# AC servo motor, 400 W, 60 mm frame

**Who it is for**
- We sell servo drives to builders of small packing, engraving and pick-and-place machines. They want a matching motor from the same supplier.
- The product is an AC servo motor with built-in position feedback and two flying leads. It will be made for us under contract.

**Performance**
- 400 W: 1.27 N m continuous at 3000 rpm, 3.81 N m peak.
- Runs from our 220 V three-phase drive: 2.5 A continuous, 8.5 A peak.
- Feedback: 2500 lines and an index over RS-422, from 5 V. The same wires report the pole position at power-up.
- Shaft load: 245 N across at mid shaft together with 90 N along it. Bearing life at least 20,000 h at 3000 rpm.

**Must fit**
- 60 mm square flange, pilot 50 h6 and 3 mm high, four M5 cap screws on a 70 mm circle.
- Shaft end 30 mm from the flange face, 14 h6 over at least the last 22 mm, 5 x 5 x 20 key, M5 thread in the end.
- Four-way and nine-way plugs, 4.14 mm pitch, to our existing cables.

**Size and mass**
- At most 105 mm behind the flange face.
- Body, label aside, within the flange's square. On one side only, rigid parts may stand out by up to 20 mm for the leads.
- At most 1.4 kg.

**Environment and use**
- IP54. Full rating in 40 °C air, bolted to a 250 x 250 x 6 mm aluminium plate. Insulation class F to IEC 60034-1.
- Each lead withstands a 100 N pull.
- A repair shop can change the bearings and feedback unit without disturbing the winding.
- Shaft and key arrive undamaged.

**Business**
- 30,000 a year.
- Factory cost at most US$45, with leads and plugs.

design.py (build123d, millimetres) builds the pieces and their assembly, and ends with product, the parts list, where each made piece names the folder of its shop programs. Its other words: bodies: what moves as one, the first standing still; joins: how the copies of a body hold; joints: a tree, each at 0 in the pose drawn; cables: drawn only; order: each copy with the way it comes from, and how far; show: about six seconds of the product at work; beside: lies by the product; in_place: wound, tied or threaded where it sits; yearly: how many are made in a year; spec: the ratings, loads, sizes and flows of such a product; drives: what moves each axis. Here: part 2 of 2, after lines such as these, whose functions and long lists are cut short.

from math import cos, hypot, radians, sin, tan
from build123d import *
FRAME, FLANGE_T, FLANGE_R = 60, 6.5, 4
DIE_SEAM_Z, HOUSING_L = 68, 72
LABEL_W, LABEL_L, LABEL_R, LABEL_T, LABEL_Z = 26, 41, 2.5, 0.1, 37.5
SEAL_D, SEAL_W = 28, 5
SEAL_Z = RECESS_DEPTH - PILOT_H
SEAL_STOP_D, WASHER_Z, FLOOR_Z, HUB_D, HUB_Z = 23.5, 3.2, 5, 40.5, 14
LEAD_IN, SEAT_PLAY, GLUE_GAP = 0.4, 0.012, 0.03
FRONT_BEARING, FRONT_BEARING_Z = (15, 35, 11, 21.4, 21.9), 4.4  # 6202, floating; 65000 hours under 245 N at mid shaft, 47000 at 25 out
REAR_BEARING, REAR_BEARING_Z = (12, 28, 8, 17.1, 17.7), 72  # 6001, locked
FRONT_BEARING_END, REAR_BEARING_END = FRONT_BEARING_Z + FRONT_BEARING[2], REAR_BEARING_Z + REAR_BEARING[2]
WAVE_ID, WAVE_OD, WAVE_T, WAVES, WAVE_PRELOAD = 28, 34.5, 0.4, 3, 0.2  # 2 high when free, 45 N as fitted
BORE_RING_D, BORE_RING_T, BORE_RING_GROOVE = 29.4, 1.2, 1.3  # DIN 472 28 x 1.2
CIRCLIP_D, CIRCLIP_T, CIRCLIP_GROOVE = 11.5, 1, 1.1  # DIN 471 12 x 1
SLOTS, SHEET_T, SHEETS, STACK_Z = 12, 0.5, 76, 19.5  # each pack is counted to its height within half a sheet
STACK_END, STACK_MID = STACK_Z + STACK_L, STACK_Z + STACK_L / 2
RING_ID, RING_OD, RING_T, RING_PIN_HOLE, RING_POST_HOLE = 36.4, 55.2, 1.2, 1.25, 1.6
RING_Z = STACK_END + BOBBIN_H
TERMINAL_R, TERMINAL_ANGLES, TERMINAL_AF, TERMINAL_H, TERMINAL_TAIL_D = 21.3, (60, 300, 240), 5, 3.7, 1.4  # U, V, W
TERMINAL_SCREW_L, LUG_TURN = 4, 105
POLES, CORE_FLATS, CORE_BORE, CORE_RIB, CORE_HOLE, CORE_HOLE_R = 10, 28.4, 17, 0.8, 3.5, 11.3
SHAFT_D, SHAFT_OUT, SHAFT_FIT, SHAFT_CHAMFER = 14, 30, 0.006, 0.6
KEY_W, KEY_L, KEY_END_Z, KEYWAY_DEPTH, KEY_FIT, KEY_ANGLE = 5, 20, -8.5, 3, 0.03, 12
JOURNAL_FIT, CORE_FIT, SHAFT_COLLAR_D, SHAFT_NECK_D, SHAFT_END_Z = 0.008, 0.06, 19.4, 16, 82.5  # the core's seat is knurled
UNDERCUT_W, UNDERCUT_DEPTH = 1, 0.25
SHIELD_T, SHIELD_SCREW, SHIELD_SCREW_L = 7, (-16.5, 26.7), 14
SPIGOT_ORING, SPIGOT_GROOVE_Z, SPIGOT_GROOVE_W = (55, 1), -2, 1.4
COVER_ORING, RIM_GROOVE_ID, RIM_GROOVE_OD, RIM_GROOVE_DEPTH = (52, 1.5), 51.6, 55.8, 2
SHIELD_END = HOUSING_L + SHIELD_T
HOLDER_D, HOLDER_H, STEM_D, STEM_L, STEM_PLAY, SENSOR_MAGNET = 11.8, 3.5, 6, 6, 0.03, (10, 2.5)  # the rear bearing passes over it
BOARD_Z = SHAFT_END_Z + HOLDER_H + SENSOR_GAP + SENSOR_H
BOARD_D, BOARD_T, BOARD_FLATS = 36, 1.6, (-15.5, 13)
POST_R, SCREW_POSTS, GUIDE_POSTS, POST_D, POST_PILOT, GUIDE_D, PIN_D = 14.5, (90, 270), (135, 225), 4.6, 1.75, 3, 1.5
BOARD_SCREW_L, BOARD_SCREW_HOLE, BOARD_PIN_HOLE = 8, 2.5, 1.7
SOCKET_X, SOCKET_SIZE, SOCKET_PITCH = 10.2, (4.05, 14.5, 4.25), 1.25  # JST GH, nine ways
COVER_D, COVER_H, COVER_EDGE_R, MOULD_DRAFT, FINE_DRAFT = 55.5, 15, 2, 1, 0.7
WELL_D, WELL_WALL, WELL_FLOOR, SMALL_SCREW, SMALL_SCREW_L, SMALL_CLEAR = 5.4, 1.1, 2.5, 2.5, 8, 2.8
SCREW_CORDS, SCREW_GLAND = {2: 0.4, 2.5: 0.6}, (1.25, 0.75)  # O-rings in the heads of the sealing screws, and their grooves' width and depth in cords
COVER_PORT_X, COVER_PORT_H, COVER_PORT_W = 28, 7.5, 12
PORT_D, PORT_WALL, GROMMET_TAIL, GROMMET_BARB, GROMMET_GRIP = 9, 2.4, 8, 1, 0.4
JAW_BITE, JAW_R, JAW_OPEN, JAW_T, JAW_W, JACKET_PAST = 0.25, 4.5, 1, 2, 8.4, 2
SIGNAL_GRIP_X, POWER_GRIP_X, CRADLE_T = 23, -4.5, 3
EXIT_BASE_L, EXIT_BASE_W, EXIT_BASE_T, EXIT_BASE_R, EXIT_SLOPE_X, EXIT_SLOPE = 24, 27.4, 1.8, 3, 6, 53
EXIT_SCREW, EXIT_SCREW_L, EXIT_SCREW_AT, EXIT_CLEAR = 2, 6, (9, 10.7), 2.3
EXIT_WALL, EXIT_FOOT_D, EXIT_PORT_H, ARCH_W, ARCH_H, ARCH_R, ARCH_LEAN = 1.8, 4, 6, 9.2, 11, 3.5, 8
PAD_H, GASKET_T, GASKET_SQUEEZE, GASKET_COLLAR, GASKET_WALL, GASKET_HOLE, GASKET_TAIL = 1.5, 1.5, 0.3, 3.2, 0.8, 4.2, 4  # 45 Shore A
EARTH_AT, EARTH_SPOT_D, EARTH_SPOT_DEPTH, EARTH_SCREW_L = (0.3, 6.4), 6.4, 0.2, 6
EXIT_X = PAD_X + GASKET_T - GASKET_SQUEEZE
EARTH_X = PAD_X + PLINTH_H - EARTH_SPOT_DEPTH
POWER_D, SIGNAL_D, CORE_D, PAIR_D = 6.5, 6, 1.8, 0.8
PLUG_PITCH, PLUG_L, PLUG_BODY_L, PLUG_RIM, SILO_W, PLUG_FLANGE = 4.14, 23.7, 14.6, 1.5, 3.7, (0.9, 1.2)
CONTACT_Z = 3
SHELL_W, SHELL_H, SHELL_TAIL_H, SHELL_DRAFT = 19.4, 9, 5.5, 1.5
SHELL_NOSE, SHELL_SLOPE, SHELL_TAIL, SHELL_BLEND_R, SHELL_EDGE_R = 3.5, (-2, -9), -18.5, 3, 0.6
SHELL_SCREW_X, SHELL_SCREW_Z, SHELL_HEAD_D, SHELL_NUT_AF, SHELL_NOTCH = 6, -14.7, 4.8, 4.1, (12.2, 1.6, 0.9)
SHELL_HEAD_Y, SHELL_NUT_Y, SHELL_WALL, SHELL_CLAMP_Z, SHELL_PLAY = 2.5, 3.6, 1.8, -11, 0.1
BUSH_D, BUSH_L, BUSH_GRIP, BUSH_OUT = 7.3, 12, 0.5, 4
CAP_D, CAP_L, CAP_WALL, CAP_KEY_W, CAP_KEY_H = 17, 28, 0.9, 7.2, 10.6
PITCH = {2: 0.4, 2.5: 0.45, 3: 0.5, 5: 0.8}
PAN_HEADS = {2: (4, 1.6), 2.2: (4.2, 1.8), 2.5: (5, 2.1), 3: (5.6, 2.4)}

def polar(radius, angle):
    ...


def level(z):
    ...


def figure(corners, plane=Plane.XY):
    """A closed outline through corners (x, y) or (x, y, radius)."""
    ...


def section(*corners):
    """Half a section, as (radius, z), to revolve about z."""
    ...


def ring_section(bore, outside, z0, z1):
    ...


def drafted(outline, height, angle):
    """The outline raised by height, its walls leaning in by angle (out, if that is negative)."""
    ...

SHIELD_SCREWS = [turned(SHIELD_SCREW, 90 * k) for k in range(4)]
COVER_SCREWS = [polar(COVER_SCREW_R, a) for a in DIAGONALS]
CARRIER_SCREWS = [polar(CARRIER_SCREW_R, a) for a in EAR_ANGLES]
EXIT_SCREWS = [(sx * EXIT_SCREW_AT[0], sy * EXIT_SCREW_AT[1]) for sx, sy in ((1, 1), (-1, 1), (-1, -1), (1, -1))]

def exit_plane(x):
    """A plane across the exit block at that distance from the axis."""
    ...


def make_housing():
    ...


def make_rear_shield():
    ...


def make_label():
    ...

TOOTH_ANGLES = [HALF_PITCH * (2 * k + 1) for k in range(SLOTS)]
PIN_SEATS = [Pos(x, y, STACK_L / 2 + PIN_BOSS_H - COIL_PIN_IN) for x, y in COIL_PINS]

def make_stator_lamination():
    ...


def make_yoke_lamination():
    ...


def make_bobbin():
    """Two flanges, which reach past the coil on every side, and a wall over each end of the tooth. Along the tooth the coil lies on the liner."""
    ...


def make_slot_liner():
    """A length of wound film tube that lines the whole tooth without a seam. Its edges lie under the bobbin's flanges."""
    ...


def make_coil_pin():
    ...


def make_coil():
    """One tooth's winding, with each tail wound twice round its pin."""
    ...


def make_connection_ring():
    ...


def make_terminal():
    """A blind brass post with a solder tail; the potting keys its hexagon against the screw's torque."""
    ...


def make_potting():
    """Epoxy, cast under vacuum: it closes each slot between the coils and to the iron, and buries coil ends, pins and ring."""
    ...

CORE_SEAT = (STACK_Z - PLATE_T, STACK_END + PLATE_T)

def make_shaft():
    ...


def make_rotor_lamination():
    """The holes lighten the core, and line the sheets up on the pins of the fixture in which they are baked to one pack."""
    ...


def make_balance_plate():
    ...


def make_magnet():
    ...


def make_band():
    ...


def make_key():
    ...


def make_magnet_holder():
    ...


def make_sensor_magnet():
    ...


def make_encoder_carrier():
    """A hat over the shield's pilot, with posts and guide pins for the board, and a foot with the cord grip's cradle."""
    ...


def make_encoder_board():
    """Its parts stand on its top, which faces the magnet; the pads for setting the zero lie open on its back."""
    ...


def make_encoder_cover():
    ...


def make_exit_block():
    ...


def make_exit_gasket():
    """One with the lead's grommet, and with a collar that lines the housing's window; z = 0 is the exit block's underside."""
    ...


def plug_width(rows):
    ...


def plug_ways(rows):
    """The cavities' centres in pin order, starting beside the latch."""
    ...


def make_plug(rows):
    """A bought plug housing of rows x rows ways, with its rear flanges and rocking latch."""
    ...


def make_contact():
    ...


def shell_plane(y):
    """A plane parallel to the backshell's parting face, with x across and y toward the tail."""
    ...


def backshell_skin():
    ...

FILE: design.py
def backshell_room():
    """Seats of the plug and its flanges, the wire room, and the clamp's bore."""
    half, (out, thick) = plug_width(3) / 2 + SHELL_PLAY, PLUG_FLANGE
    with BuildPart() as room:
        roof = [(0, SHELL_NOSE), (half, SHELL_NOSE), (half, SHELL_SLOPE[0] + 0.3), (SHELL_TAIL_H - SHELL_WALL, SHELL_SLOPE[1] + 0.3),
                (SHELL_TAIL_H - SHELL_WALL, SHELL_CLAMP_Z + 0.1), (0, SHELL_CLAMP_Z)]
        extrude(figure(roof, Plane.YZ), SHELL_W, both=True)
        extrude(figure([(-half - 0.15, 0), (half + 0.15, 0), (half, half), (-half, half)]), SHELL_W, both=True, mode=Mode.INTERSECT)
        with BuildSketch(shell_plane(0)) as grooves:
            with Locations((0, -thick / 2)):
                Rectangle(2 * (half + out), thick + 3 * SHELL_PLAY)
        add(drafted(grooves.sketch, half - 1.4, FINE_DRAFT))
        with BuildSketch(level(SHELL_TAIL)):
            Circle((BUSH_D - BUSH_GRIP) / 2)
            split(bisect_by=Plane.ZX)
        extrude(amount=SHELL_CLAMP_Z - SHELL_TAIL + 0.5)
    return room.part


def make_backshell_half():
    """Two alike close round the plug, so each takes one screw's head and the other's nut."""
    with BuildPart() as half:
        add(backshell_skin())
        add(backshell_room(), mode=Mode.SUBTRACT)
        with BuildSketch(shell_plane(SHELL_H)):
            with Locations((0, -SHELL_NOSE)):
                RectangleRounded(SHELL_NOTCH[0], 2 * SHELL_NOTCH[1], SHELL_EDGE_R)
        extrude(amount=-SHELL_NOTCH[2], mode=Mode.SUBTRACT)
        with Locations(shell_plane(SHELL_TAIL_H)):
            with Locations((SHELL_SCREW_X, -SHELL_SCREW_Z)):
                CounterBoreHole(2.4 / 2, SHELL_HEAD_D / 2, SHELL_TAIL_H - SHELL_HEAD_Y, SHELL_TAIL_H)
            with Locations((-SHELL_SCREW_X, -SHELL_SCREW_Z)):
                Hole(2.4 / 2, SHELL_TAIL_H)
        with BuildSketch(shell_plane(SHELL_NUT_Y)):
            with Locations((-SHELL_SCREW_X, -SHELL_SCREW_Z)):
                RegularPolygon(SHELL_NUT_AF / 2, 6, major_radius=False)
        extrude(amount=SHELL_TAIL_H, mode=Mode.SUBTRACT)
    return half.part


def cap_outline(inset):
    with BuildSketch() as outline:
        Circle(CAP_D / 2 - inset)
        RectangleRounded(CAP_KEY_H - inset, CAP_KEY_W - 2 * inset, 1.6 - inset, align=(Align.MIN, Align.CENTER))
        fillet([v for v in outline.vertices() if abs(hypot(v.X, v.Y) - CAP_D / 2 + inset) < 1e-6 and v.X > 0], 1.5 + inset)
    return outline.sketch


def cap_room():
    """The cap's inside, with three ribs that grip the shaft."""
    with BuildPart() as room:
        add(drafted(cap_outline(CAP_WALL), CAP_L - CAP_WALL, FINE_DRAFT))
        fillet(room.edges().group_by(Axis.Z)[-1], 0.3)
        for angle in (75, 180, 285):
            rib = [(CAP_D / 2, 1.5), (CAP_D / 2, CAP_L), (SHAFT_D / 2 - 0.15, CAP_L), (SHAFT_D / 2 + 0.1, 4), (CAP_D / 2 - CAP_WALL + 0.1, 1.5)]
            extrude(figure(rib, Plane.XZ.rotated((0, 0, angle))), CAP_WALL / 2, both=True, mode=Mode.SUBTRACT)
    return room.part


def make_shaft_cap():
    with BuildPart() as cap:
        add(drafted(cap_outline(0), CAP_L, FINE_DRAFT))
        fillet(cap.faces().sort_by(Axis.Z)[-1].edges(), 0.9)
        add(cap_room(), mode=Mode.SUBTRACT)
    return cap.part


# ---------------------------------------------------------------- Standard parts

def make_tube(bore, outside, length):
    with BuildPart() as tube:
        revolve(ring_section(bore, outside, 0, length))
    return tube.part


def make_outer_ring(bore, outside, width, inner_race, outer_race):
    with BuildPart() as ring:
        revolve(section((outer_race / 2, 0), (outside / 2 - 0.3, 0), (outside / 2, 0.3), (outside / 2, width - 0.3), (outside / 2 - 0.3, width), (outer_race / 2, width)))
    return ring.part


def make_inner_ring(bore, outside, width, inner_race, outer_race):
    return make_tube(bore, inner_race, width)


def make_oring(bore, cord):
    with BuildPart() as ring:
        Torus((bore + cord) / 2, cord / 2)
    return ring.part


SPRING_R, SPRING_Z, SPRING_D = 9.7, 0.9, 1.2


def make_oil_seal():
    """DIN 3760 lip seal, its open side outward."""
    lip, outside = FRONT_BEARING[0] / 2, SEAL_D / 2 + 0.1
    with BuildPart() as seal:
        revolve(section((outside - 0.3, 0), (outside, 0.3), (outside, SEAL_W - 0.5), (outside - 0.5, SEAL_W), (lip + 0.4, SEAL_W), (lip + 0.8, 3.5), (lip - 0.1, 1.2), (lip + 0.7, 0.2),
                        (SPRING_R, 0.2), (SPRING_R, 3.7, 0.5), (outside - 1.8, 3.7, 0.5), (outside - 1.6, 0)))
        with Locations((0, 0, SPRING_Z)):
            Torus(SPRING_R, SPRING_D / 2, mode=Mode.SUBTRACT)
    return seal.part


def make_wave_washer():
    rise = (FRONT_BEARING_Z - WASHER_Z - WAVE_T + WAVE_PRELOAD) / 2
    rims = [Edge.make_spline([Vector(*polar(d / 2, a), rise * (1 - cos(radians(WAVES * a)))) for a in range(0, 360, 10)], periodic=True) for d in (WAVE_ID, WAVE_OD)]
    with BuildPart() as washer:
        add(Solid.extrude(Face.make_surface_from_curves(*rims), (0, 0, WAVE_T)))
    return washer.part


def make_retaining_ring(seat, back, eyes, gap, thickness):
    """An open ring between its seat's diameter and its back, with two eyes for the pliers on a circle of radius eyes."""
    with BuildPart() as ring:
        with BuildSketch():
            Circle(max(seat, back) / 2)
            with Locations(polar(eyes, gap), polar(eyes, -gap)):
                Circle(1.4)
            Circle(min(seat, back) / 2, mode=Mode.SUBTRACT)
            with Locations(polar(eyes, gap), polar(eyes, -gap)):
                Circle(1.4)
                Circle(0.75, mode=Mode.SUBTRACT)
            Polygon((0, 0), polar(seat, -gap / 2), polar(seat, gap / 2), align=None, mode=Mode.SUBTRACT)
        extrude(amount=thickness)
    return ring.part


def make_cap_screw(size, length, head_d, key):
    """ISO 4762."""
    tip = 0.12 * size
    with BuildPart() as screw:
        revolve(section((0, -length), (size / 2 - tip, -length), (size / 2, tip - length), (size / 2, 0), (head_d / 2, 0), (head_d / 2, 0.9 * size), (head_d / 2 - 0.1 * size, size), (0, size)))
        with BuildSketch(level(size)):
            RegularPolygon(key / 2, 6, major_radius=False)
        extrude(amount=-0.55 * size, mode=Mode.SUBTRACT)
    return screw.part


def make_pan_screw(size, length, tapping=False):
    """ISO 7045, or a thread-forming screw with the same head."""
    head_d, head_h = PAN_HEADS[size]
    point, tip = (0.4 * size, 0.8 * size) if tapping else (0.12 * size, 0.12 * size)
    with BuildPart() as screw:
        revolve(section((0, -length), (size / 2 - point, -length), (size / 2, tip - length), (size / 2, 0), (head_d / 2, 0), (head_d / 2, head_h, 0.55 * head_h), (0, head_h)))
        with BuildSketch(level(head_h)):
            for angle in (0, 90):
                Rectangle(0.55 * head_d, 0.14 * head_d, rotation=angle)
        extrude(amount=-0.6 * head_h, mode=Mode.SUBTRACT)
    return screw.part


def make_sealing_screw(size, length):
    """A pan head with a groove beneath it, whose O-ring seals on the face that the head bears on."""
    width, depth = (share * SCREW_CORDS[size] for share in SCREW_GLAND)
    with BuildPart() as screw:
        add(make_pan_screw(size, length))
        revolve(ring_section(size, size + 2 * width, 0, depth), mode=Mode.SUBTRACT)
    return screw.part


def make_nut(size, flats, height):
    """ISO 4032."""
    with BuildPart() as nut:
        with BuildSketch():
            RegularPolygon(flats / 2, 6, major_radius=False)
        extrude(amount=height)
        revolve(section((size / 2, 0), (flats / 2, 0), (0.6 * flats, 0.3), (0.6 * flats, height - 0.3), (flats / 2, height), (size / 2, height)), mode=Mode.INTERSECT)
    return nut.part


TOOTHED_T, TONGUE_T, BARREL_X, BARREL_L, BARREL_D = 0.4, 0.7, 4.5, 4.5, 3
SPRING_WASHERS = {2.5: (5.1, 0.6), 3: (6.2, 0.8)}  # DIN 127 B, as outside and thickness


def make_spring_washer(size):  # pressed flat
    outside, thick = SPRING_WASHERS[size]
    with BuildPart() as washer:
        revolve(ring_section(size + 0.1, outside, 0, thick), revolution_arc=350)
    return washer.part


def make_toothed_washer():  # DIN 6797 A 3.2
    with BuildPart() as washer:
        revolve(ring_section(3.2, 6, 0, TOOTHED_T))
        with PolarLocations(3, 8):
            Box(1.4, 0.8, 2, mode=Mode.SUBTRACT)
    return washer.part


def make_lug(size):  # DIN 46234, for 0.5 to 1 mm2
    with BuildPart() as lug:
        with BuildSketch():
            Circle(3)
            Rectangle(BARREL_X + BARREL_L, 2, align=(Align.MIN, Align.CENTER))
            Circle(size / 2 + 0.1, mode=Mode.SUBTRACT)
        extrude(amount=TONGUE_T)
        with BuildSketch(Plane.YZ.offset(BARREL_X)):
            with Locations((0, BARREL_D / 2 + 0.1)):
                Circle(BARREL_D / 2)
                Circle(CORE_D / 2, mode=Mode.SUBTRACT)
        extrude(amount=BARREL_L)
    return lug.part


def make_grommet(cable):
    """A sleeve grommet; z = 0 is the wall's outer face."""
    neck, bore, back = PORT_D / 2 + 0.1, (cable - GROMMET_GRIP) / 2, -PORT_WALL - GROMMET_BARB
    with BuildPart() as grommet:
        revolve(section((bore, back), (neck, back), (neck + 0.6, -PORT_WALL - 0.3), (neck + 0.6, -PORT_WALL), (neck, -PORT_WALL), (neck, 0), (neck + 1.1, 0), (neck + 1.1, 1.5),
                        (neck, 2.2), (bore + 0.9, GROMMET_TAIL), (bore, GROMMET_TAIL)))
    return grommet.part


def make_board_socket():
    """Side-entry header; it stands on z = 0 with its mouth toward +x."""
    deep, wide, high = SOCKET_SIZE
    with BuildPart() as socket:
        Box(deep, wide, high, align=(Align.CENTER, Align.CENTER, Align.MIN))
        with Locations((deep / 2, 0, 0.6)):
            Box(deep - 1, wide - 1.9, high - 1.2, align=(Align.MAX, Align.CENTER, Align.MIN), mode=Mode.SUBTRACT)
    return socket.part


BOARD_PLUG_L = 5.7


def make_board_plug():
    deep, wide, high = SOCKET_SIZE
    with BuildPart() as plug:
        with Locations((1 - deep / 2, 0, 0.6)):
            Box(BOARD_PLUG_L, wide - 1.9, high - 1.2, align=(Align.MIN, Align.CENTER, Align.MIN))
        with Locations((deep / 2 + 0.6, 0, high - 0.6)):
            Box(1.8, 5, 0.8, align=(Align.MIN, Align.CENTER, Align.MIN))
        with Locations(Plane((1 - deep / 2 + BOARD_PLUG_L, 0, high / 2), x_dir=(0, 1, 0), z_dir=(1, 0, 0))):
            with GridLocations(SOCKET_PITCH, 0, 9, 1):
                Hole(PAIR_D / 2 + 0.05, 2.5)
    return plug.part


# ---------------------------------------------------------------- Places

MOTOR = Plane((0, 0, FRAME / 2), x_dir=(-1, 0, 0), z_dir=(0, 1, 0)).location
ROTOR = MOTOR * Rot(0, 0, KEY_ANGLE)
FLIP = Rot(180, 0, 0)
EXIT = MOTOR * exit_plane(EXIT_X).location
POWER_PORT = EXIT * Pos(-EXIT_BASE_L / 2, 0, EXIT_PORT_H) * Rot(0, -90, 0)
SIGNAL_PORT = MOTOR * Pos(COVER_PORT_X, 0, SHIELD_END + COVER_PORT_H) * Rot(0, 90, 0)
EXIT_SEATS = [EXIT * Pos(x, y, EXIT_BASE_T) for x, y in EXIT_SCREWS]
COVER_SEATS = [MOTOR * Pos(x, y, SHIELD_END + WELL_FLOOR) for x, y in COVER_SCREWS]
BOARD = MOTOR * Pos(0, 0, BOARD_Z + BOARD_T) * Rot(0, 0, 180) * FLIP
SOCKET = BOARD * Pos(SOCKET_X, 0, BOARD_T)
EARTH = MOTOR * exit_plane(EARTH_X).location * Pos(*EARTH_AT) * Rot(0, 0, -90)
TERMINAL_SEATS = [MOTOR * Rot(0, 0, a) * Pos(TERMINAL_R, 0, RING_Z + RING_T) for a in TERMINAL_ANGLES]
PHASE_LUGS = [seat * Pos(0, 0, TERMINAL_H + TONGUE_T) * Rot(0, 0, -LUG_TURN if a < 180 else LUG_TURN) * FLIP for seat, a in zip(TERMINAL_SEATS, TERMINAL_ANGLES)]
SIGNAL_PLUG = Location((-49.5, -26, 12.6), (99, 26, -7))
POWER_PLUG = Location((-38, -4.5, 17.75), (134, 33, 38))
SHELL_HALVES = [SIGNAL_PLUG, SIGNAL_PLUG * Rot(0, 0, 180)]
CAP = Pos(14.3, -39.8, CAP_D / 2) * Rot(0, 0, 10) * Rot(0, -90, 0) * Rot(0, 0, -112)


def along(z, angle=0, base=MOTOR):
    return base * Pos(0, 0, z) * Rot(0, 0, angle)


if __name__ == "__main__":
    stator_lamination, yoke_lamination, rotor_lamination = make_stator_lamination(), make_yoke_lamination(), make_rotor_lamination()
    bobbin, slot_liner, coil, coil_pin, terminal, phase_lug = make_bobbin(), make_slot_liner(), make_coil(), make_coil_pin(), make_terminal(), make_lug(SMALL_SCREW)
    terminal_screw, terminal_washer = make_pan_screw(SMALL_SCREW, TERMINAL_SCREW_L), make_spring_washer(SMALL_SCREW)
    magnet, balance_plate, backshell_half, contact = make_magnet(), make_balance_plate(), make_backshell_half(), make_contact()
    shield_screw, carrier_screw = make_cap_screw(3, SHIELD_SCREW_L, 5.5, 2.5), make_cap_screw(SMALL_SCREW, SMALL_SCREW_L, 4.5, 2)
    cover_screw, cover_screw_oring = make_sealing_screw(SMALL_SCREW, SMALL_SCREW_L), make_oring(SMALL_SCREW, SCREW_CORDS[SMALL_SCREW])
    exit_screw, exit_screw_oring = make_sealing_screw(EXIT_SCREW, EXIT_SCREW_L), make_oring(EXIT_SCREW, SCREW_CORDS[EXIT_SCREW])
    board_screw, shell_screw, shell_nut = make_pan_screw(2.2, BOARD_SCREW_L, tapping=True), make_pan_screw(2, 8), make_nut(2, 4, 1.6)

    assembly = Compound(children=[
        MOTOR * make_housing(),  # Housing-1
        along(HOUSING_L) * make_rear_shield(),  # Rear shield-1
        MOTOR * Pos(0, FRAME / 2, LABEL_Z) * Rot(-90, 0, 0) * make_label(),  # Label-1
        along(HOUSING_L + SPIGOT_GROOVE_Z + SPIGOT_GROOVE_W / 2) * make_oring(*SPIGOT_ORING),  # Shield O-ring-1
        *[MOTOR * Pos(x, y, SHIELD_END) * shield_screw for x, y in SHIELD_SCREWS],  # Shield screw
        along(SEAL_Z) * make_oil_seal(),  # Oil seal-1
        along(SEAL_Z + SPRING_Z) * make_oring(2 * SPRING_R - SPRING_D, SPRING_D),  # Seal garter-1
        along(WASHER_Z) * make_wave_washer(),  # Wave washer-1
        along(FRONT_BEARING_Z) * make_outer_ring(*FRONT_BEARING),  # Front bearing outer ring-1
        along(FRONT_BEARING_Z) * make_inner_ring(*FRONT_BEARING),  # Front bearing inner ring-1
        along(REAR_BEARING_Z) * make_outer_ring(*REAR_BEARING),  # Rear bearing outer ring-1
        along(REAR_BEARING_Z) * make_inner_ring(*REAR_BEARING),  # Rear bearing inner ring-1
        along(REAR_BEARING_Z - BORE_RING_T) * make_retaining_ring(BORE_RING_D, 24.4, 12, 16, BORE_RING_T),  # Retaining ring-1
        along(REAR_BEARING_END, 0, ROTOR) * make_retaining_ring(CIRCLIP_D, 14.9, 7.2, 22, CIRCLIP_T),  # Circlip-1

        *[along(STACK_Z + k * SHEET_T) * stator_lamination for k in range(SHEETS)],  # Stator lamination
        *[along(STACK_Z + k * SHEET_T) * yoke_lamination for k in range(SHEETS)],  # Yoke lamination
        *[along(STACK_MID, a) * bobbin for a in TOOTH_ANGLES],  # Bobbin
        *[along(STACK_MID, a) * slot_liner for a in TOOTH_ANGLES],  # Slot liner
        *[along(STACK_MID, a) * seat * coil_pin for a in TOOTH_ANGLES for seat in PIN_SEATS],  # Coil pin
        *[along(STACK_MID, a) * coil for a in TOOTH_ANGLES],  # Coil
        along(RING_Z) * make_connection_ring(),  # Connection ring-1
        *[seat * terminal for seat in TERMINAL_SEATS],  # Terminal
        MOTOR * make_potting(),  # Potting-1
        *[place * phase_lug for place in PHASE_LUGS],  # Phase lug
        *[seat * Pos(0, 0, TERMINAL_H + TONGUE_T) * terminal_washer for seat in TERMINAL_SEATS],  # Terminal washer
        *[seat * Pos(0, 0, TERMINAL_H + TONGUE_T + SPRING_WASHERS[SMALL_SCREW][1]) * terminal_screw for seat in TERMINAL_SEATS],  # Terminal screw
        EARTH * make_toothed_washer(),  # Toothed washer-1
        EARTH * Pos(0, 0, TOOTHED_T) * make_lug(3),  # Earth lug-1
        EARTH * Pos(0, 0, TOOTHED_T + TONGUE_T) * make_spring_washer(3),  # Earth washer-1
        EARTH * Pos(0, 0, TOOTHED_T + TONGUE_T + SPRING_WASHERS[3][1]) * make_pan_screw(3, EARTH_SCREW_L),  # Earth screw-1

        ROTOR * make_shaft(),  # Shaft-1
        ROTOR * Pos(0, SHAFT_D / 2 - KEYWAY_DEPTH, KEY_END_Z - KEY_L / 2) * make_key(),  # Key-1
        *[along(STACK_Z + k * SHEET_T, 0, ROTOR) * rotor_lamination for k in range(SHEETS)],  # Rotor lamination
        *[along(z, 0, ROTOR) * balance_plate for z in (CORE_SEAT[0], STACK_END)],  # Balance plate
        *[along(STACK_Z + GLUE_GAP, k * 360 / POLES, ROTOR) * magnet for k in range(POLES)],  # Rotor magnet
        along(STACK_Z + GLUE_GAP, 0, ROTOR) * make_band(),  # Magnet band-1
        along(SHAFT_END_Z, 0, ROTOR) * make_magnet_holder(),  # Magnet holder-1
        along(SHAFT_END_Z + HOLDER_H - SENSOR_MAGNET[1], 0, ROTOR) * make_sensor_magnet(),  # Encoder magnet-1

        along(SHIELD_END) * make_encoder_carrier(),  # Encoder carrier-1
        *[MOTOR * Pos(x, y, SHIELD_END + WELL_FLOOR) * carrier_screw for x, y in CARRIER_SCREWS],  # Carrier screw
        BOARD * make_encoder_board(),  # Encoder board-1
        *[MOTOR * Pos(*polar(POST_R, a), BOARD_Z + BOARD_T) * board_screw for a in SCREW_POSTS],  # Board screw
        SOCKET * make_board_socket(),  # Board socket-1
        SOCKET * make_board_plug(),  # Board plug-1
        along(SHIELD_END - RIM_GROOVE_DEPTH + COVER_ORING[1] / 2 - 0.15) * make_oring(*COVER_ORING),  # Cover O-ring-1
        along(SHIELD_END) * make_encoder_cover(),  # Encoder cover-1
        *[place * cover_screw for place in COVER_SEATS],  # Sealing screw
        *[place * Pos(0, 0, SCREW_GLAND[1] * SCREW_CORDS[SMALL_SCREW] / 2) * cover_screw_oring for place in COVER_SEATS],  # Screw O-ring
        SIGNAL_PORT * make_grommet(SIGNAL_D),  # Encoder grommet-1

        EXIT * make_exit_gasket(),  # Exit gasket-1
        EXIT * make_exit_block(),  # Exit block-1
        *[place * exit_screw for place in EXIT_SEATS],  # Exit screw
        *[place * Pos(0, 0, SCREW_GLAND[1] * SCREW_CORDS[EXIT_SCREW] / 2) * exit_screw_oring for place in EXIT_SEATS],  # Exit screw O-ring

        POWER_PLUG * make_plug(2),  # Power plug-1
        *[POWER_PLUG * Pos(x, y, 0) * contact for x, y in plug_ways(2)],  # Power contact
        SIGNAL_PLUG * make_plug(3),  # Encoder plug-1
        *[SIGNAL_PLUG * Pos(x, y, 0) * contact for x, y in plug_ways(3)],  # Encoder contact
        SIGNAL_PLUG * Pos(0, 0, SHELL_TAIL - BUSH_OUT) * make_tube(SIGNAL_D, BUSH_D, BUSH_L),  # Cable bush-1
        *[place * backshell_half for place in SHELL_HALVES],  # Backshell half
        *[place * Pos(SHELL_SCREW_X, SHELL_HEAD_Y, SHELL_SCREW_Z) * Rot(-90, 0, 0) * shell_screw for place in SHELL_HALVES],  # Backshell screw
        *[place * Pos(-SHELL_SCREW_X, SHELL_NUT_Y, SHELL_SCREW_Z) * Rot(-90, 0, 0) * shell_nut for place in SHELL_HALVES],  # Backshell nut
        CAP * make_shaft_cap(),  # Shaft cap-1
    ])


# ---------------------------------------------------------------- Leads

def spot(place, *point):
    return (place * Pos(*point)).position


def way(place, *direction):
    return spot(place, *direction) - place.position


def listed(vector):
    return [round(v, 3) for v in vector]


def cable(d, colour, start, points, end):
    """A cable on the frame through points, leaving along start and arriving along end."""
    points = [Vector(p) for p in points]
    ways = [((b - a).normalized() * (c - b).length + (c - b).normalized() * (b - a).length) for a, b, c in zip(points, points[1:], points[2:])]
    return {"d": d, "finish": colour, "through": [["frame", listed(p), listed(Vector(w).normalized())] for p, w in zip(points, [start, *ways, end])]}

REARWARD, CABLE_SIDE = way(MOTOR, 0, 0, 1), way(MOTOR, 1, 0, 0)
SIGNAL_JACKET = SIGNAL_GRIP_X - JACKET_PAST - COVER_PORT_X  # where the jackets end, inside their ports
POWER_JACKET = -EXIT_BASE_L / 2 - POWER_GRIP_X - JACKET_PAST
POWER_RUN = [(-38.5, 26.5, 32.5), (-41, 12.5, 36), (-48.5, 0, 35), (-58.5, -7.5, 27.5), (-67.5, -7.5, 16), (-74, 1, 6.5), (-79.5, 14, 3.5), (-86, 27, 4), (-95.5, 38.5, 8),
             (-103, 47.5, 17), (-107.5, 56.5, 27), (-105, 66.5, 37.5), (-95, 73.5, 46), (-81, 76, 50.5), (-67, 72.5, 49.5), (-56.5, 63, 44.5)]
SLEEVE_RUN, SLEEVE_WAYS = [(-50.5, 44, 34), (-47.5, 25.5, 24.5)], [(0.15, -0.85, -0.5), (0.2, -0.95, -0.3)]
LOOSE_RUN = [(-44.8, 13, 23), (-42, 2.5, 22)]
SIGNAL_RUN = [(-49, 80, 29), (-57, 68, 27.5), (-58.5, 53.5, 26), (-56, 39, 25.5), (-57.5, 25, 22), (-68, 16, 17), (-82, 17.5, 12.5), (-93.5, 25, 7), (-101.5, 36.5, 3.5),
              (-104, 50, 8), (-101.5, 58, 20.5), (-97, 55, 33.5), (-88.5, 46, 42), (-79.5, 35, 47.5), (-71, 23.5, 46), (-66, 14, 36.5), (-63.5, 5.5, 24)]
SIGNAL_LOOP = (-16, BOARD_Z + 0.4), 2.5  # centre and radius of the cores' turn round the board's flat
CORE_COLOURS = ["red", "white", "black", "#b9b520"]  # U, V, W, earth
PAIR_COLOURS = ["red", "black", "blue", "#27408b", "green", "#1d5c2e", "yellow", "#8f8a1e", "grey"]  # +5 V, 0 V, A, /A, B, /B, Z, /Z, shield


def through_grommet(port, jacket, tail):
    return [spot(port, 0, 0, z) for z in (jacket, 0, tail)]


def power_core_inside(colour, corner, run, lug):
    """A core from its corner of the jacket's end along run, into the barrel of its lug."""
    jacket = spot(POWER_PORT, 0, 0, POWER_JACKET) + way(MOTOR, *corner, 0) * (CORE_D + 0.1) / 2
    barrel = [spot(lug, x, 0, BARREL_D / 2 + 0.1) for x in (BARREL_X + BARREL_L, BARREL_X + 1)]
    return cable(CORE_D, f"{colour} plastic", REARWARD, [jacket, *[spot(MOTOR, *p) for p in run], *barrel], way(lug, -1, 0, 0))


def power_core_outside(colour, x, y):
    """A core from the shrink sleeve to its pin."""
    aside = way(POWER_PLUG, x, y, 0)
    loose = [Vector(p) + aside * spread for p, spread in zip([SLEEVE_RUN[-1], *LOOSE_RUN], (0.55, 0.7, 0.95))]
    return cable(CORE_D, f"{colour} plastic", SLEEVE_WAYS[1], [*loose, spot(POWER_PLUG, x, y, 0), spot(POWER_PLUG, x, y, CONTACT_Z + 3)], way(POWER_PLUG, 0, 0, 1))


def signal_core_inside(colour, pin):
    """A core from the jacket's end over the board's back to its plug, long enough to be plugged with the cover off."""
    mouth, y, z = 1 - SOCKET_SIZE[0] / 2 + BOARD_PLUG_L, (pin - 4) * SOCKET_PITCH, SOCKET_SIZE[2] / 2
    jacket = spot(SIGNAL_PORT, (pin % 2 - 0.5) * 0.9, 0.4 * y, SIGNAL_JACKET)
    (x0, z0), radius = SIGNAL_LOOP
    over = [(17.8, 0.6 * y, z0 - 0.1), (14.5, 0.85 * y, z0 + radius), (11, y, z0 + radius), (x0 + 2, y, z0 + radius)]
    over += [(x0 + u, y, z0 + w) for u, w in (polar(radius, a) for a in (90, 135, 180, 225, 270))]
    return cable(PAIR_D, f"{colour} plastic", -CABLE_SIDE, [jacket, *[spot(MOTOR, *p) for p in over], spot(SOCKET, mouth, y, z), spot(SOCKET, mouth - 2, y, z)], CABLE_SIDE)


def signal_core_outside(colour, x, y):
    """A core from the jacket's end in the backshell to its pin."""
    points = [(0.3 * x, 0.3 * y, SHELL_CLAMP_Z), (x, y, 0), (x, y, CONTACT_Z + 3)]
    return cable(PAIR_D, f"{colour} plastic", way(SIGNAL_PLUG, 0, 0, 1), [spot(SIGNAL_PLUG, *p) for p in points], way(SIGNAL_PLUG, 0, 0, 1))


# Ways of the power cores in the motor's frame: the phases through the window to their terminals, the earth in a loop under the exit block
U_RUN = [(37.2, 1.4, 60.5), (34, 2.2, 64.8), (30, 2.8, 66), (25.5, 4.4, 66), (21, 8.1, 66)]
V_RUN = [(37.2, -0.6, 60.5), (34, 0.1, 64.8), (30, 0, 66), (25.5, -2.4, 66), (21, -7.7, 66)]
W_RUN = [(39.1, -1.6, 60.8), (35.3, -2, 65.4), (30.5, -2.4, 66.4), (26.4, -5, 66.2), (23.4, -12, 66), (19, -18.3, 66), (13.2, -22.7, 66), (7, -23.6, 66), (1.8, -21.9, 66)]
EARTH_RUN = [(42, 2, 60.1), (42.8, 4.1, 61.2), (41.8, 7.7, 61.2), (37.9, 9, 59.9), (34.9, 6.6, 58.9)]

# Supply, from the servo drive, which also holds fuses, stop circuit and braking resistor:
#   phases U, V, W: up to 220 V, 2.5 A rated, 8.5 A peak; power plug pins 1 to 3, ETFE cores of 0.75 mm2, ring lugs on the three terminals,
#     connection ring, twelve coils in star
#   earth: power plug pin 4, yellow-green core, ring lug on bare metal of the housing, between a toothed and a spring washer;
#     the rear shield by its turned face and spigot
#   +5 V, 0.15 A: encoder plug pins 1 and 2, board plug, angle sensor, selector and line driver
#   encoder signals, RS-422, wire-saving: board plug, encoder plug pins 3 to 8; shield on pin 9. At power-up the pairs are open for 0.5 s,
#     carry the pole signals U, V, W for 20 ms, and then A, B and index, 2500 lines
#   there is no brake, fan or stop button in the motor
cables = [
    cable(POWER_D, "black rubber", -REARWARD, [*through_grommet(POWER_PORT, POWER_JACKET, GASKET_TAIL), *POWER_RUN, SLEEVE_RUN[0]], SLEEVE_WAYS[0]),
    cable(POWER_D + 0.6, "black rubber", SLEEVE_WAYS[0], SLEEVE_RUN, SLEEVE_WAYS[1]),  # shrink sleeve over the jacket's end
    *[power_core_outside(colour, x, y) for colour, (x, y) in zip(CORE_COLOURS, plug_ways(2))],
    power_core_inside(CORE_COLOURS[0], (-1, 1), U_RUN, PHASE_LUGS[0]),
    power_core_inside(CORE_COLOURS[1], (-1, -1), V_RUN, PHASE_LUGS[1]),
    power_core_inside(CORE_COLOURS[2], (1, -1), W_RUN, PHASE_LUGS[2]),
    power_core_inside(CORE_COLOURS[3], (1, 1), EARTH_RUN, EARTH * Pos(0, 0, TOOTHED_T)),
    cable(SIGNAL_D, "black rubber", CABLE_SIDE, [*through_grommet(SIGNAL_PORT, SIGNAL_JACKET, GROMMET_TAIL), *SIGNAL_RUN,
                                                *[spot(SIGNAL_PLUG, 0, 0, z) for z in (SHELL_TAIL - BUSH_OUT, SHELL_TAIL, SHELL_CLAMP_Z)]], way(SIGNAL_PLUG, 0, 0, 1)),
    *[signal_core_inside(colour, pin) for pin, colour in enumerate(PAIR_COLOURS)],
    *[signal_core_outside(colour, x, y) for colour, (x, y) in zip(PAIR_COLOURS, plug_ways(3))],
]


# ---------------------------------------------------------------- Product

def copies(name, count):
    return [f"{name}-{k + 1}" for k in range(count)]


def put(names, direction, travel):
    return {"put": [names] if isinstance(names, str) else names, "from": listed(direction), "travel": travel}


def pack(name, sheets):
    """Sheets with bonding varnish, stacked in a fixture and baked to one pack."""
    return {"group": name, "steps": [{"put": sheets[:1]}, *[put(sheet, REARWARD, 5) for sheet in sheets[1:]]]}


def thread(male, size, z0, z1):
    return [{"male": male, "d": size, "pitch": PITCH[size], "from": [0, 0, z0], "to": [0, 0, z1]}]


def made(folder, material, finish, **more):
    return {"folder": folder, "material": material, "finish": finish, **more}


def bought(name, material, finish, grams, **more):
    return {"bought": name, "material": material, "finish": finish, "grams": grams, **more}


STATOR_SHEETS, YOKE_SHEETS, ROTOR_SHEETS = (copies(f"{name} lamination", SHEETS) for name in ("Stator", "Yoke", "Rotor"))
BOBBINS, COILS, PINS, MAGNETS = copies("Bobbin", SLOTS), copies("Coil", SLOTS), copies("Coil pin", 2 * SLOTS), copies("Rotor magnet", POLES)
SEAL = "oil seal DIN 3760 A 15 x 28 x 5 NBR with garter spring, greased"
TERMINAL_SCREW = f"pan head screw M{SMALL_SCREW} x {TERMINAL_SCREW_L}, cross recess, with captive spring washer"
EARTH_SCREW = f"pan head screw M3 x {EARTH_SCREW_L}, cross recess, with captive spring washer"
SEALING_SCREWS = {size: f"self-sealing pan head screw M{size} x {length}, cross recess, with its O-ring" for size, length in ((EXIT_SCREW, EXIT_SCREW_L), (SMALL_SCREW, SMALL_SCREW_L))}
POWER_UNIT = "plug AMP 172167-1, 4 ways, with crimp pins 170360-1, 600 V 9 A"
SIGNAL_UNIT = "plug AMP 172169-1, 9 ways, with crimp pins 770835-1"
BOARD_UNIT = "connector pair JST GH 1.25, 9 ways, keyed and latched: header SM09B-GHS-TB and plug GHR-09V-S"
SHELL_UP = way(SIGNAL_PLUG, 0, 1, 0)

product = {
    "name": "AC servo motor, 400 W, 60 mm flange",
    "yearly": 30000,
    "pieces": {
        "Housing": made("housing", "aluminium A380", "black paint"),  # flange face and pilot are turned bright after painting
        "Rear shield": made("rear_shield", "aluminium A380", "black paint"),
        "Label": made("label", "PET", "white plastic"),
        "Stator lamination": made("stator_lamination", "electrical steel M400-50A", "steel"),  # all three from strip with bonding varnish; each has a die of its own here
        "Yoke lamination": made("yoke_lamination", "electrical steel M400-50A", "steel"),
        "Bobbin": made("bobbin", "PPS-GF40", "#d9c9a0 plastic"),
        "Slot liner": made("slot_liner", "PET", "#e8e0c4 plastic"),  # tube wound from polyester film faced with aramid paper, class F
        "Connection ring": made("connection_ring", "FR4", "green plastic"),
        "Shaft": made("shaft", "alloy steel 42CrMo4", "steel"),  # the bar comes toughened to 30 HRC
        "Rotor lamination": made("rotor_lamination", "electrical steel M400-50A", "steel"),
        "Balance plate": made("balance_plate", "brass C260", "brass"),  # drilled for balance on the finished rotor
        "Magnet holder": made("magnet_holder", "brass C360", "brass"),
        "Encoder carrier": made("encoder_carrier", "PBT-GF30", "black plastic"),
        "Encoder board": made("encoder_board", "FR4", "green plastic"),
        "Encoder cover": made("encoder_cover", "PA6-GF30", "black plastic"),
        "Exit block": made("exit_block", "PA6-GF30 V0", "black plastic"),
        "Exit gasket": made("exit_gasket", "rubber NBR", "black rubber"),
        "Backshell half": made("backshell_half", "PA6", "black plastic"),
        "Shaft cap": made("shaft_cap", "LDPE", "#eceef0 plastic"),  # translucent
        "Coil": bought("enamelled copper wire 0.47, grade 2, class 200: 60 turns, 5.9 m", "copper", "copper", 9.3),  # only the wire is bought, and is wound on the bobbin
        "Coil pin": bought("tinned terminal pin 1 x 5", "phosphor bronze", "tin", 0.035),
        "Terminal": bought("solder terminal post M2.5, hexagon 5 x 3.7, blind, 15 A", "brass C360", "tin", 0.55, threads=thread(False, SMALL_SCREW, TERMINAL_H, LEAD_IN)),
        "Potting": bought("epoxy potting compound, class F, 1 W/m K, 18 kV/mm", "epoxy resin", "#2b2b2e plastic", 15),  # only the compound is bought, and is cast on the stator
        "Rotor magnet": bought("NdFeB N48SH loaf magnet 37.4 x 8.2 x 3, plated", "NdFeB", "nickel", 6.5),
        "Magnet band": bought("resin-bonded glass banding tape 0.1", "glass fibre", "#c9b977 plastic", 0.8),  # only the tape is bought, and is wound on the rotor
        "Encoder magnet": bought("NdFeB N35SH disc magnet 10 x 2.5, magnetised across", "NdFeB", "nickel", 1.5),
        "Front bearing outer ring": {"bought": "BEARING 6202"},
        "Front bearing inner ring": {"bought": "BEARING 6202"},
        "Rear bearing outer ring": {"bought": "BEARING 6001"},
        "Rear bearing inner ring": {"bought": "BEARING 6001"},
        "Wave washer": bought("wave spring washer 28 x 34.5 x 0.4 for a bore of 35, free height 2", "spring steel", "blackened steel", 1, flexible=True),
        "Retaining ring": bought("circlip for bores DIN 472 28 x 1.2", "spring steel", "blackened steel", 1.8, flexible=True),
        "Circlip": bought("circlip DIN 471 12 x 1", "spring steel", "blackened steel", 0.5, flexible=True),
        "Key": bought("parallel key DIN 6885 A 5 x 5 x 20", "steel C45", "steel", 3.7),
        "Oil seal": bought(SEAL, "rubber NBR", "black rubber", 4),
        "Seal garter": bought(SEAL, "stainless steel 304", "steel", 0.3),
        **{name: {"bought": f"ORING {bore}x{cord}", "material": "rubber NBR"} for name, (bore, cord) in (("Shield O-ring", SPIGOT_ORING), ("Cover O-ring", COVER_ORING))},
        # Screws that carry current have spring washers; the other machine screws come with a locking patch on their thread
        "Shield screw": {"bought": f"ISO4762 M3x{SHIELD_SCREW_L}", "finish": "blackened steel"},
        "Carrier screw": {"bought": f"ISO4762 M{SMALL_SCREW}x{SMALL_SCREW_L}", "finish": "blackened steel"},
        "Sealing screw": bought(SEALING_SCREWS[SMALL_SCREW], "stainless steel 304", "blackened steel", 0.5, threads=thread(True, SMALL_SCREW, 0, -SMALL_SCREW_L)),
        "Screw O-ring": bought(SEALING_SCREWS[SMALL_SCREW], "rubber NBR", "black rubber", 0.003),
        "Exit screw": bought(SEALING_SCREWS[EXIT_SCREW], "stainless steel 304", "blackened steel", 0.25, threads=thread(True, EXIT_SCREW, 0, -EXIT_SCREW_L)),
        "Exit screw O-ring": bought(SEALING_SCREWS[EXIT_SCREW], "rubber NBR", "black rubber", 0.001),
        "Board screw": {"bought": f"TAPPING 2.2x{BOARD_SCREW_L}"},
        "Terminal screw": bought(TERMINAL_SCREW, "bolt steel 23MnB4", "zinc steel", 0.4, threads=thread(True, SMALL_SCREW, 0, -TERMINAL_SCREW_L)),
        "Terminal washer": bought(TERMINAL_SCREW, "spring steel", "zinc steel", 0.07),
        "Phase lug": bought("ring terminal DIN 46234 2.5-1", "copper", "tin", 0.35),
        "Earth screw": bought(EARTH_SCREW, "bolt steel 23MnB4", "zinc steel", 0.7, threads=thread(True, 3, 0, -EARTH_SCREW_L)),
        "Earth washer": bought(EARTH_SCREW, "spring steel", "zinc steel", 0.13),
        "Toothed washer": bought("toothed lock washer DIN 6797 A 3.2", "spring steel", "zinc steel", 0.05),
        "Earth lug": bought("ring terminal DIN 46234 3-1", "copper", "tin", 0.34),
        "Encoder grommet": bought("sleeve grommet for cable 6, hole 9", "rubber NBR", "black rubber", 0.6),
        "Board socket": bought(BOARD_UNIT, "PA6", "#efe6cf plastic", 0.4),
        "Board plug": bought(BOARD_UNIT, "PBT-GF30", "white plastic", 0.3),
        "Power plug": bought(POWER_UNIT, "PA6", "#f3f1e8 plastic", 1.5),
        "Power contact": bought(POWER_UNIT, "brass C260", "tin", 0.2),
        "Encoder plug": bought(SIGNAL_UNIT, "PA6", "#f3f1e8 plastic", 3),
        "Encoder contact": bought(SIGNAL_UNIT, "brass C260", "tin", 0.2),
        "Cable bush": bought("silicone cable sleeve 6 x 7.3 x 12", "silicone", "white plastic", 0.2),
        "Backshell screw": {"bought": "ISO7045 M2x8", "finish": "nickel"},
        "Backshell nut": {"bought": "ISO4032 M2", "finish": "nickel"},
    },
    "bodies": {
        "frame": ["Housing-1"],
        "rotor": ["Shaft-1", "Key-1", *ROTOR_SHEETS, *copies("Balance plate", 2), *MAGNETS, "Magnet band-1", "Magnet holder-1", "Encoder magnet-1",
                  "Front bearing inner ring-1", "Rear bearing inner ring-1", "Circlip-1"],
    },
    "joins": [
        ["Label-1", "Housing-1", "glue"],
        ["Oil seal-1", "Housing-1", "press"],
        *[[a, b, "glue"] for sheets in (STATOR_SHEETS, YOKE_SHEETS, ROTOR_SHEETS) for a, b in zip(sheets, sheets[1:])],  # bonding varnish
        *[[star, yoke, "press"] for star, yoke in zip(STATOR_SHEETS, YOKE_SHEETS)],  # the yoke is shrunk on
        *[[sheet, "Housing-1", "press"] for sheet in YOKE_SHEETS[round(UNDERCUT_W / SHEET_T):]],  # shrunk into the heated housing
        *[[BOBBINS[k // 2], pin, "overmould"] for k, pin in enumerate(PINS)],
        *[[pin, COILS[k // 2], "solder"] for k, pin in enumerate(PINS)],
        *[[lead, "Connection ring-1", "solder"] for lead in PINS + copies("Terminal", 3)],
        *[["Potting-1", buried, "glue"] for buried in (*BOBBINS, *COILS, "Connection ring-1", YOKE_SHEETS[0], YOKE_SHEETS[-1])],
        *[[sheet, "Shaft-1", "press"] for sheet in ROTOR_SHEETS],
        *[[plate, sheet, "glue"] for plate, sheet in zip(copies("Balance plate", 2), (ROTOR_SHEETS[0], ROTOR_SHEETS[-1]))],  # cured with the magnets
        *[[magnet_copy, "Balance plate-1", "glue"] for magnet_copy in MAGNETS],  # the main bond is to the core's flats, across all its sheets
        *[["Magnet band-1", magnet_copy, "glue"] for magnet_copy in MAGNETS],
        ["Key-1", "Shaft-1", "press"],
        ["Front bearing inner ring-1", "Shaft-1", "press"],
        ["Rear bearing inner ring-1", "Shaft-1", "press"],
        ["Magnet holder-1", "Shaft-1", "glue"],  # retaining compound; a press fit would swell the rear journal
        ["Encoder magnet-1", "Magnet holder-1", "glue"],
        ["Board socket-1", "Encoder board-1", "solder"],
        ["Encoder grommet-1", "Encoder cover-1", "snap"],
    ],
    "joints": [{"name": "shaft", "type": "hinge", "on": "frame", "moves": "rotor", "at": listed(MOTOR.position), "axis": listed(REARWARD)}],
    "drives": [{"joint": "shaft", "by": ["Coil-1", "Rotor magnet-1"], "rated": 1.27, "peak": 3.81, "speed": 3000 * 6, "brake": False}],  # all twelve coils drive all ten magnets
    "cables": cables,
    "order": [
        pack("star", STATOR_SHEETS),
        pack("yoke", YOKE_SHEETS),
        pack("rotor core", ROTOR_SHEETS),
        *[{"group": f"wound bobbin {k + 1}", "steps": [
            {"put": [BOBBINS[k]]},
            put(PINS[2 * k:2 * k + 2], REARWARD, 5),  # they come out of the mould with it
            put(f"Slot liner-{k + 1}", way(MOTOR, *polar(-1, a), 0), 10),
            {"put": [COILS[k]], "in_place": "wound"}]} for k, a in enumerate(TOOTH_ANGLES)],
        {"group": "ring", "steps": [
            {"put": ["Connection ring-1"]},
            put(copies("Terminal", 3), REARWARD, 5)]},
        {"group": "stator", "steps": [
            {"put": ["@star"]},
            *[put(f"@wound bobbin {k + 1}", way(MOTOR, *polar(1, a), 0), 12) for k, a in enumerate(TOOTH_ANGLES)],
            put("@yoke", -REARWARD, 45),
            put("@ring", REARWARD, 10),
            {"put": ["Potting-1"], "in_place": "poured"}]},
        {"group": "shield", "steps": [
            {"put": ["Rear shield-1"]},
            put(["Rear bearing outer ring-1", "Rear bearing inner ring-1"], -REARWARD, 15),
            put("Retaining ring-1", -REARWARD, 10),
            put("Shield O-ring-1", -REARWARD, 10)]},
        {"group": "rotor", "steps": [
            {"put": ["Shaft-1"]},
            put("Balance plate-1", REARWARD, 70),
            put("@rotor core", REARWARD, 70),
            put(MAGNETS, REARWARD, 65),
            put("Balance plate-2", REARWARD, 25),
            {"put": ["Magnet band-1"], "in_place": "wound"},
            put("@shield", REARWARD, 20),  # the shaft's front end stands on the anvil; a sleeve presses on the inner ring alone, through the shield's bore
            put("Circlip-1", REARWARD, 10),
            put(["Front bearing outer ring-1", "Front bearing inner ring-1"], -REARWARD, 45)]},  # pressed by its inner ring, with the shaft's tail on the anvil
        {"group": "encoder", "steps": [
            {"put": ["Encoder board-1"]},
            put(["Board socket-1", "Board plug-1"], -REARWARD, 10)]},
        {"group": "cover", "steps": [
            {"put": ["Encoder cover-1"]},
            put("Encoder grommet-1", CABLE_SIDE, 10)]},
        {"put": ["Housing-1"]},
        put("@stator", REARWARD, 65),
        put("Exit gasket-1", CABLE_SIDE, 15),  # with the power lead in its grommet
        put(copies("Phase lug", 3), REARWARD, 10),  # crimped on the lead and pushed in through the window
        *[put([f"Terminal screw-{k}", f"Terminal washer-{k}"], REARWARD, 15) for k in (1, 2, 3)],
        put("Toothed washer-1", CABLE_SIDE, 10),
        put("Earth lug-1", CABLE_SIDE, 10),
        put(["Earth screw-1", "Earth washer-1"], CABLE_SIDE, 15),
        put("Exit block-1", CABLE_SIDE, 15),
        *[put([f"Exit screw-{k}", f"Exit screw O-ring-{k}"], CABLE_SIDE, 25) for k in (1, 2, 3, 4)],
        put("Wave washer-1", REARWARD, 75),
        put("@rotor", REARWARD, 110),  # held by the shield's flats; the front bearing and the spigot slide into their seats
        put(copies("Shield screw", 4), REARWARD, 20),
        put("Magnet holder-1", REARWARD, 10),
        put("Encoder magnet-1", REARWARD, 10),
        put("Encoder carrier-1", REARWARD, 15),
        put(copies("Carrier screw", 2), REARWARD, 20),
        put("@encoder", REARWARD, 15),
        put(copies("Board screw", 2), REARWARD, 10),  # the sensor is now calibrated and zeroed through the pads on the board's back
        put("Cover O-ring-1", REARWARD, 20),
        put("@cover", REARWARD, 20),
        *[put([f"Sealing screw-{k}", f"Screw O-ring-{k}"], REARWARD, 25) for k in (1, 2, 3, 4)],
        put(["Oil seal-1", "Seal garter-1"], -REARWARD, 40),
        put("Key-1", way(ROTOR, 0, 1, 0), 10),
        put("Label-1", way(MOTOR, 0, 1, 0), 10),
        put(["Power plug-1", *copies("Power contact", 4)], way(POWER_PLUG, 0, 1, 0), 30),
        {"group": "encoder plug", "steps": [
            {"put": ["Backshell half-2"]},
            put(["Encoder plug-1", *copies("Encoder contact", 9)], SHELL_UP, 20),
            put("Cable bush-1", SHELL_UP, 15),
            put("Backshell half-1", SHELL_UP, 15),
            put("Backshell nut-1", SHELL_UP, 10),
            put("Backshell nut-2", -SHELL_UP, 10),
            put("Backshell screw-1", SHELL_UP, 15),
            put("Backshell screw-2", -SHELL_UP, 15)]},
        put("@encoder plug", (0, 0, 1), 30),
        put("Shaft cap-1", (0, 0, 1), 30),
    ],
    "beside": ["Shaft cap-1"],
    "show": [{"move": {"shaft": 90}, "seconds": 0.8}, {"move": {"shaft": -90}, "seconds": 1}, {"move": {"shaft": 1440}, "seconds": 3, "steady": True}, {"move": {"shaft": 1080}, "seconds": 1.2}],
    "spec": {
        "grams": 1200,
        "volts": 220,  # three phases from a servo drive, never straight from the mains
        "watts": 400,
        "ip": 54,
        "loads": [{"joint": "shaft", "newton_metres": 3.81},
                  {"on": "Shaft-1", "newtons": 245, "way": [0, 0, -1], "at": listed(spot(MOTOR, 0, 0, -SHAFT_OUT / 2))},
                  {"on": "Shaft-1", "newtons": 90, "way": listed(REARWARD), "at": listed(spot(MOTOR, 0, 0, -SHAFT_OUT))}],
        "mates": [["Housing-1", "PCD 70"], ["Shaft-1", "M5"]],
    },
}
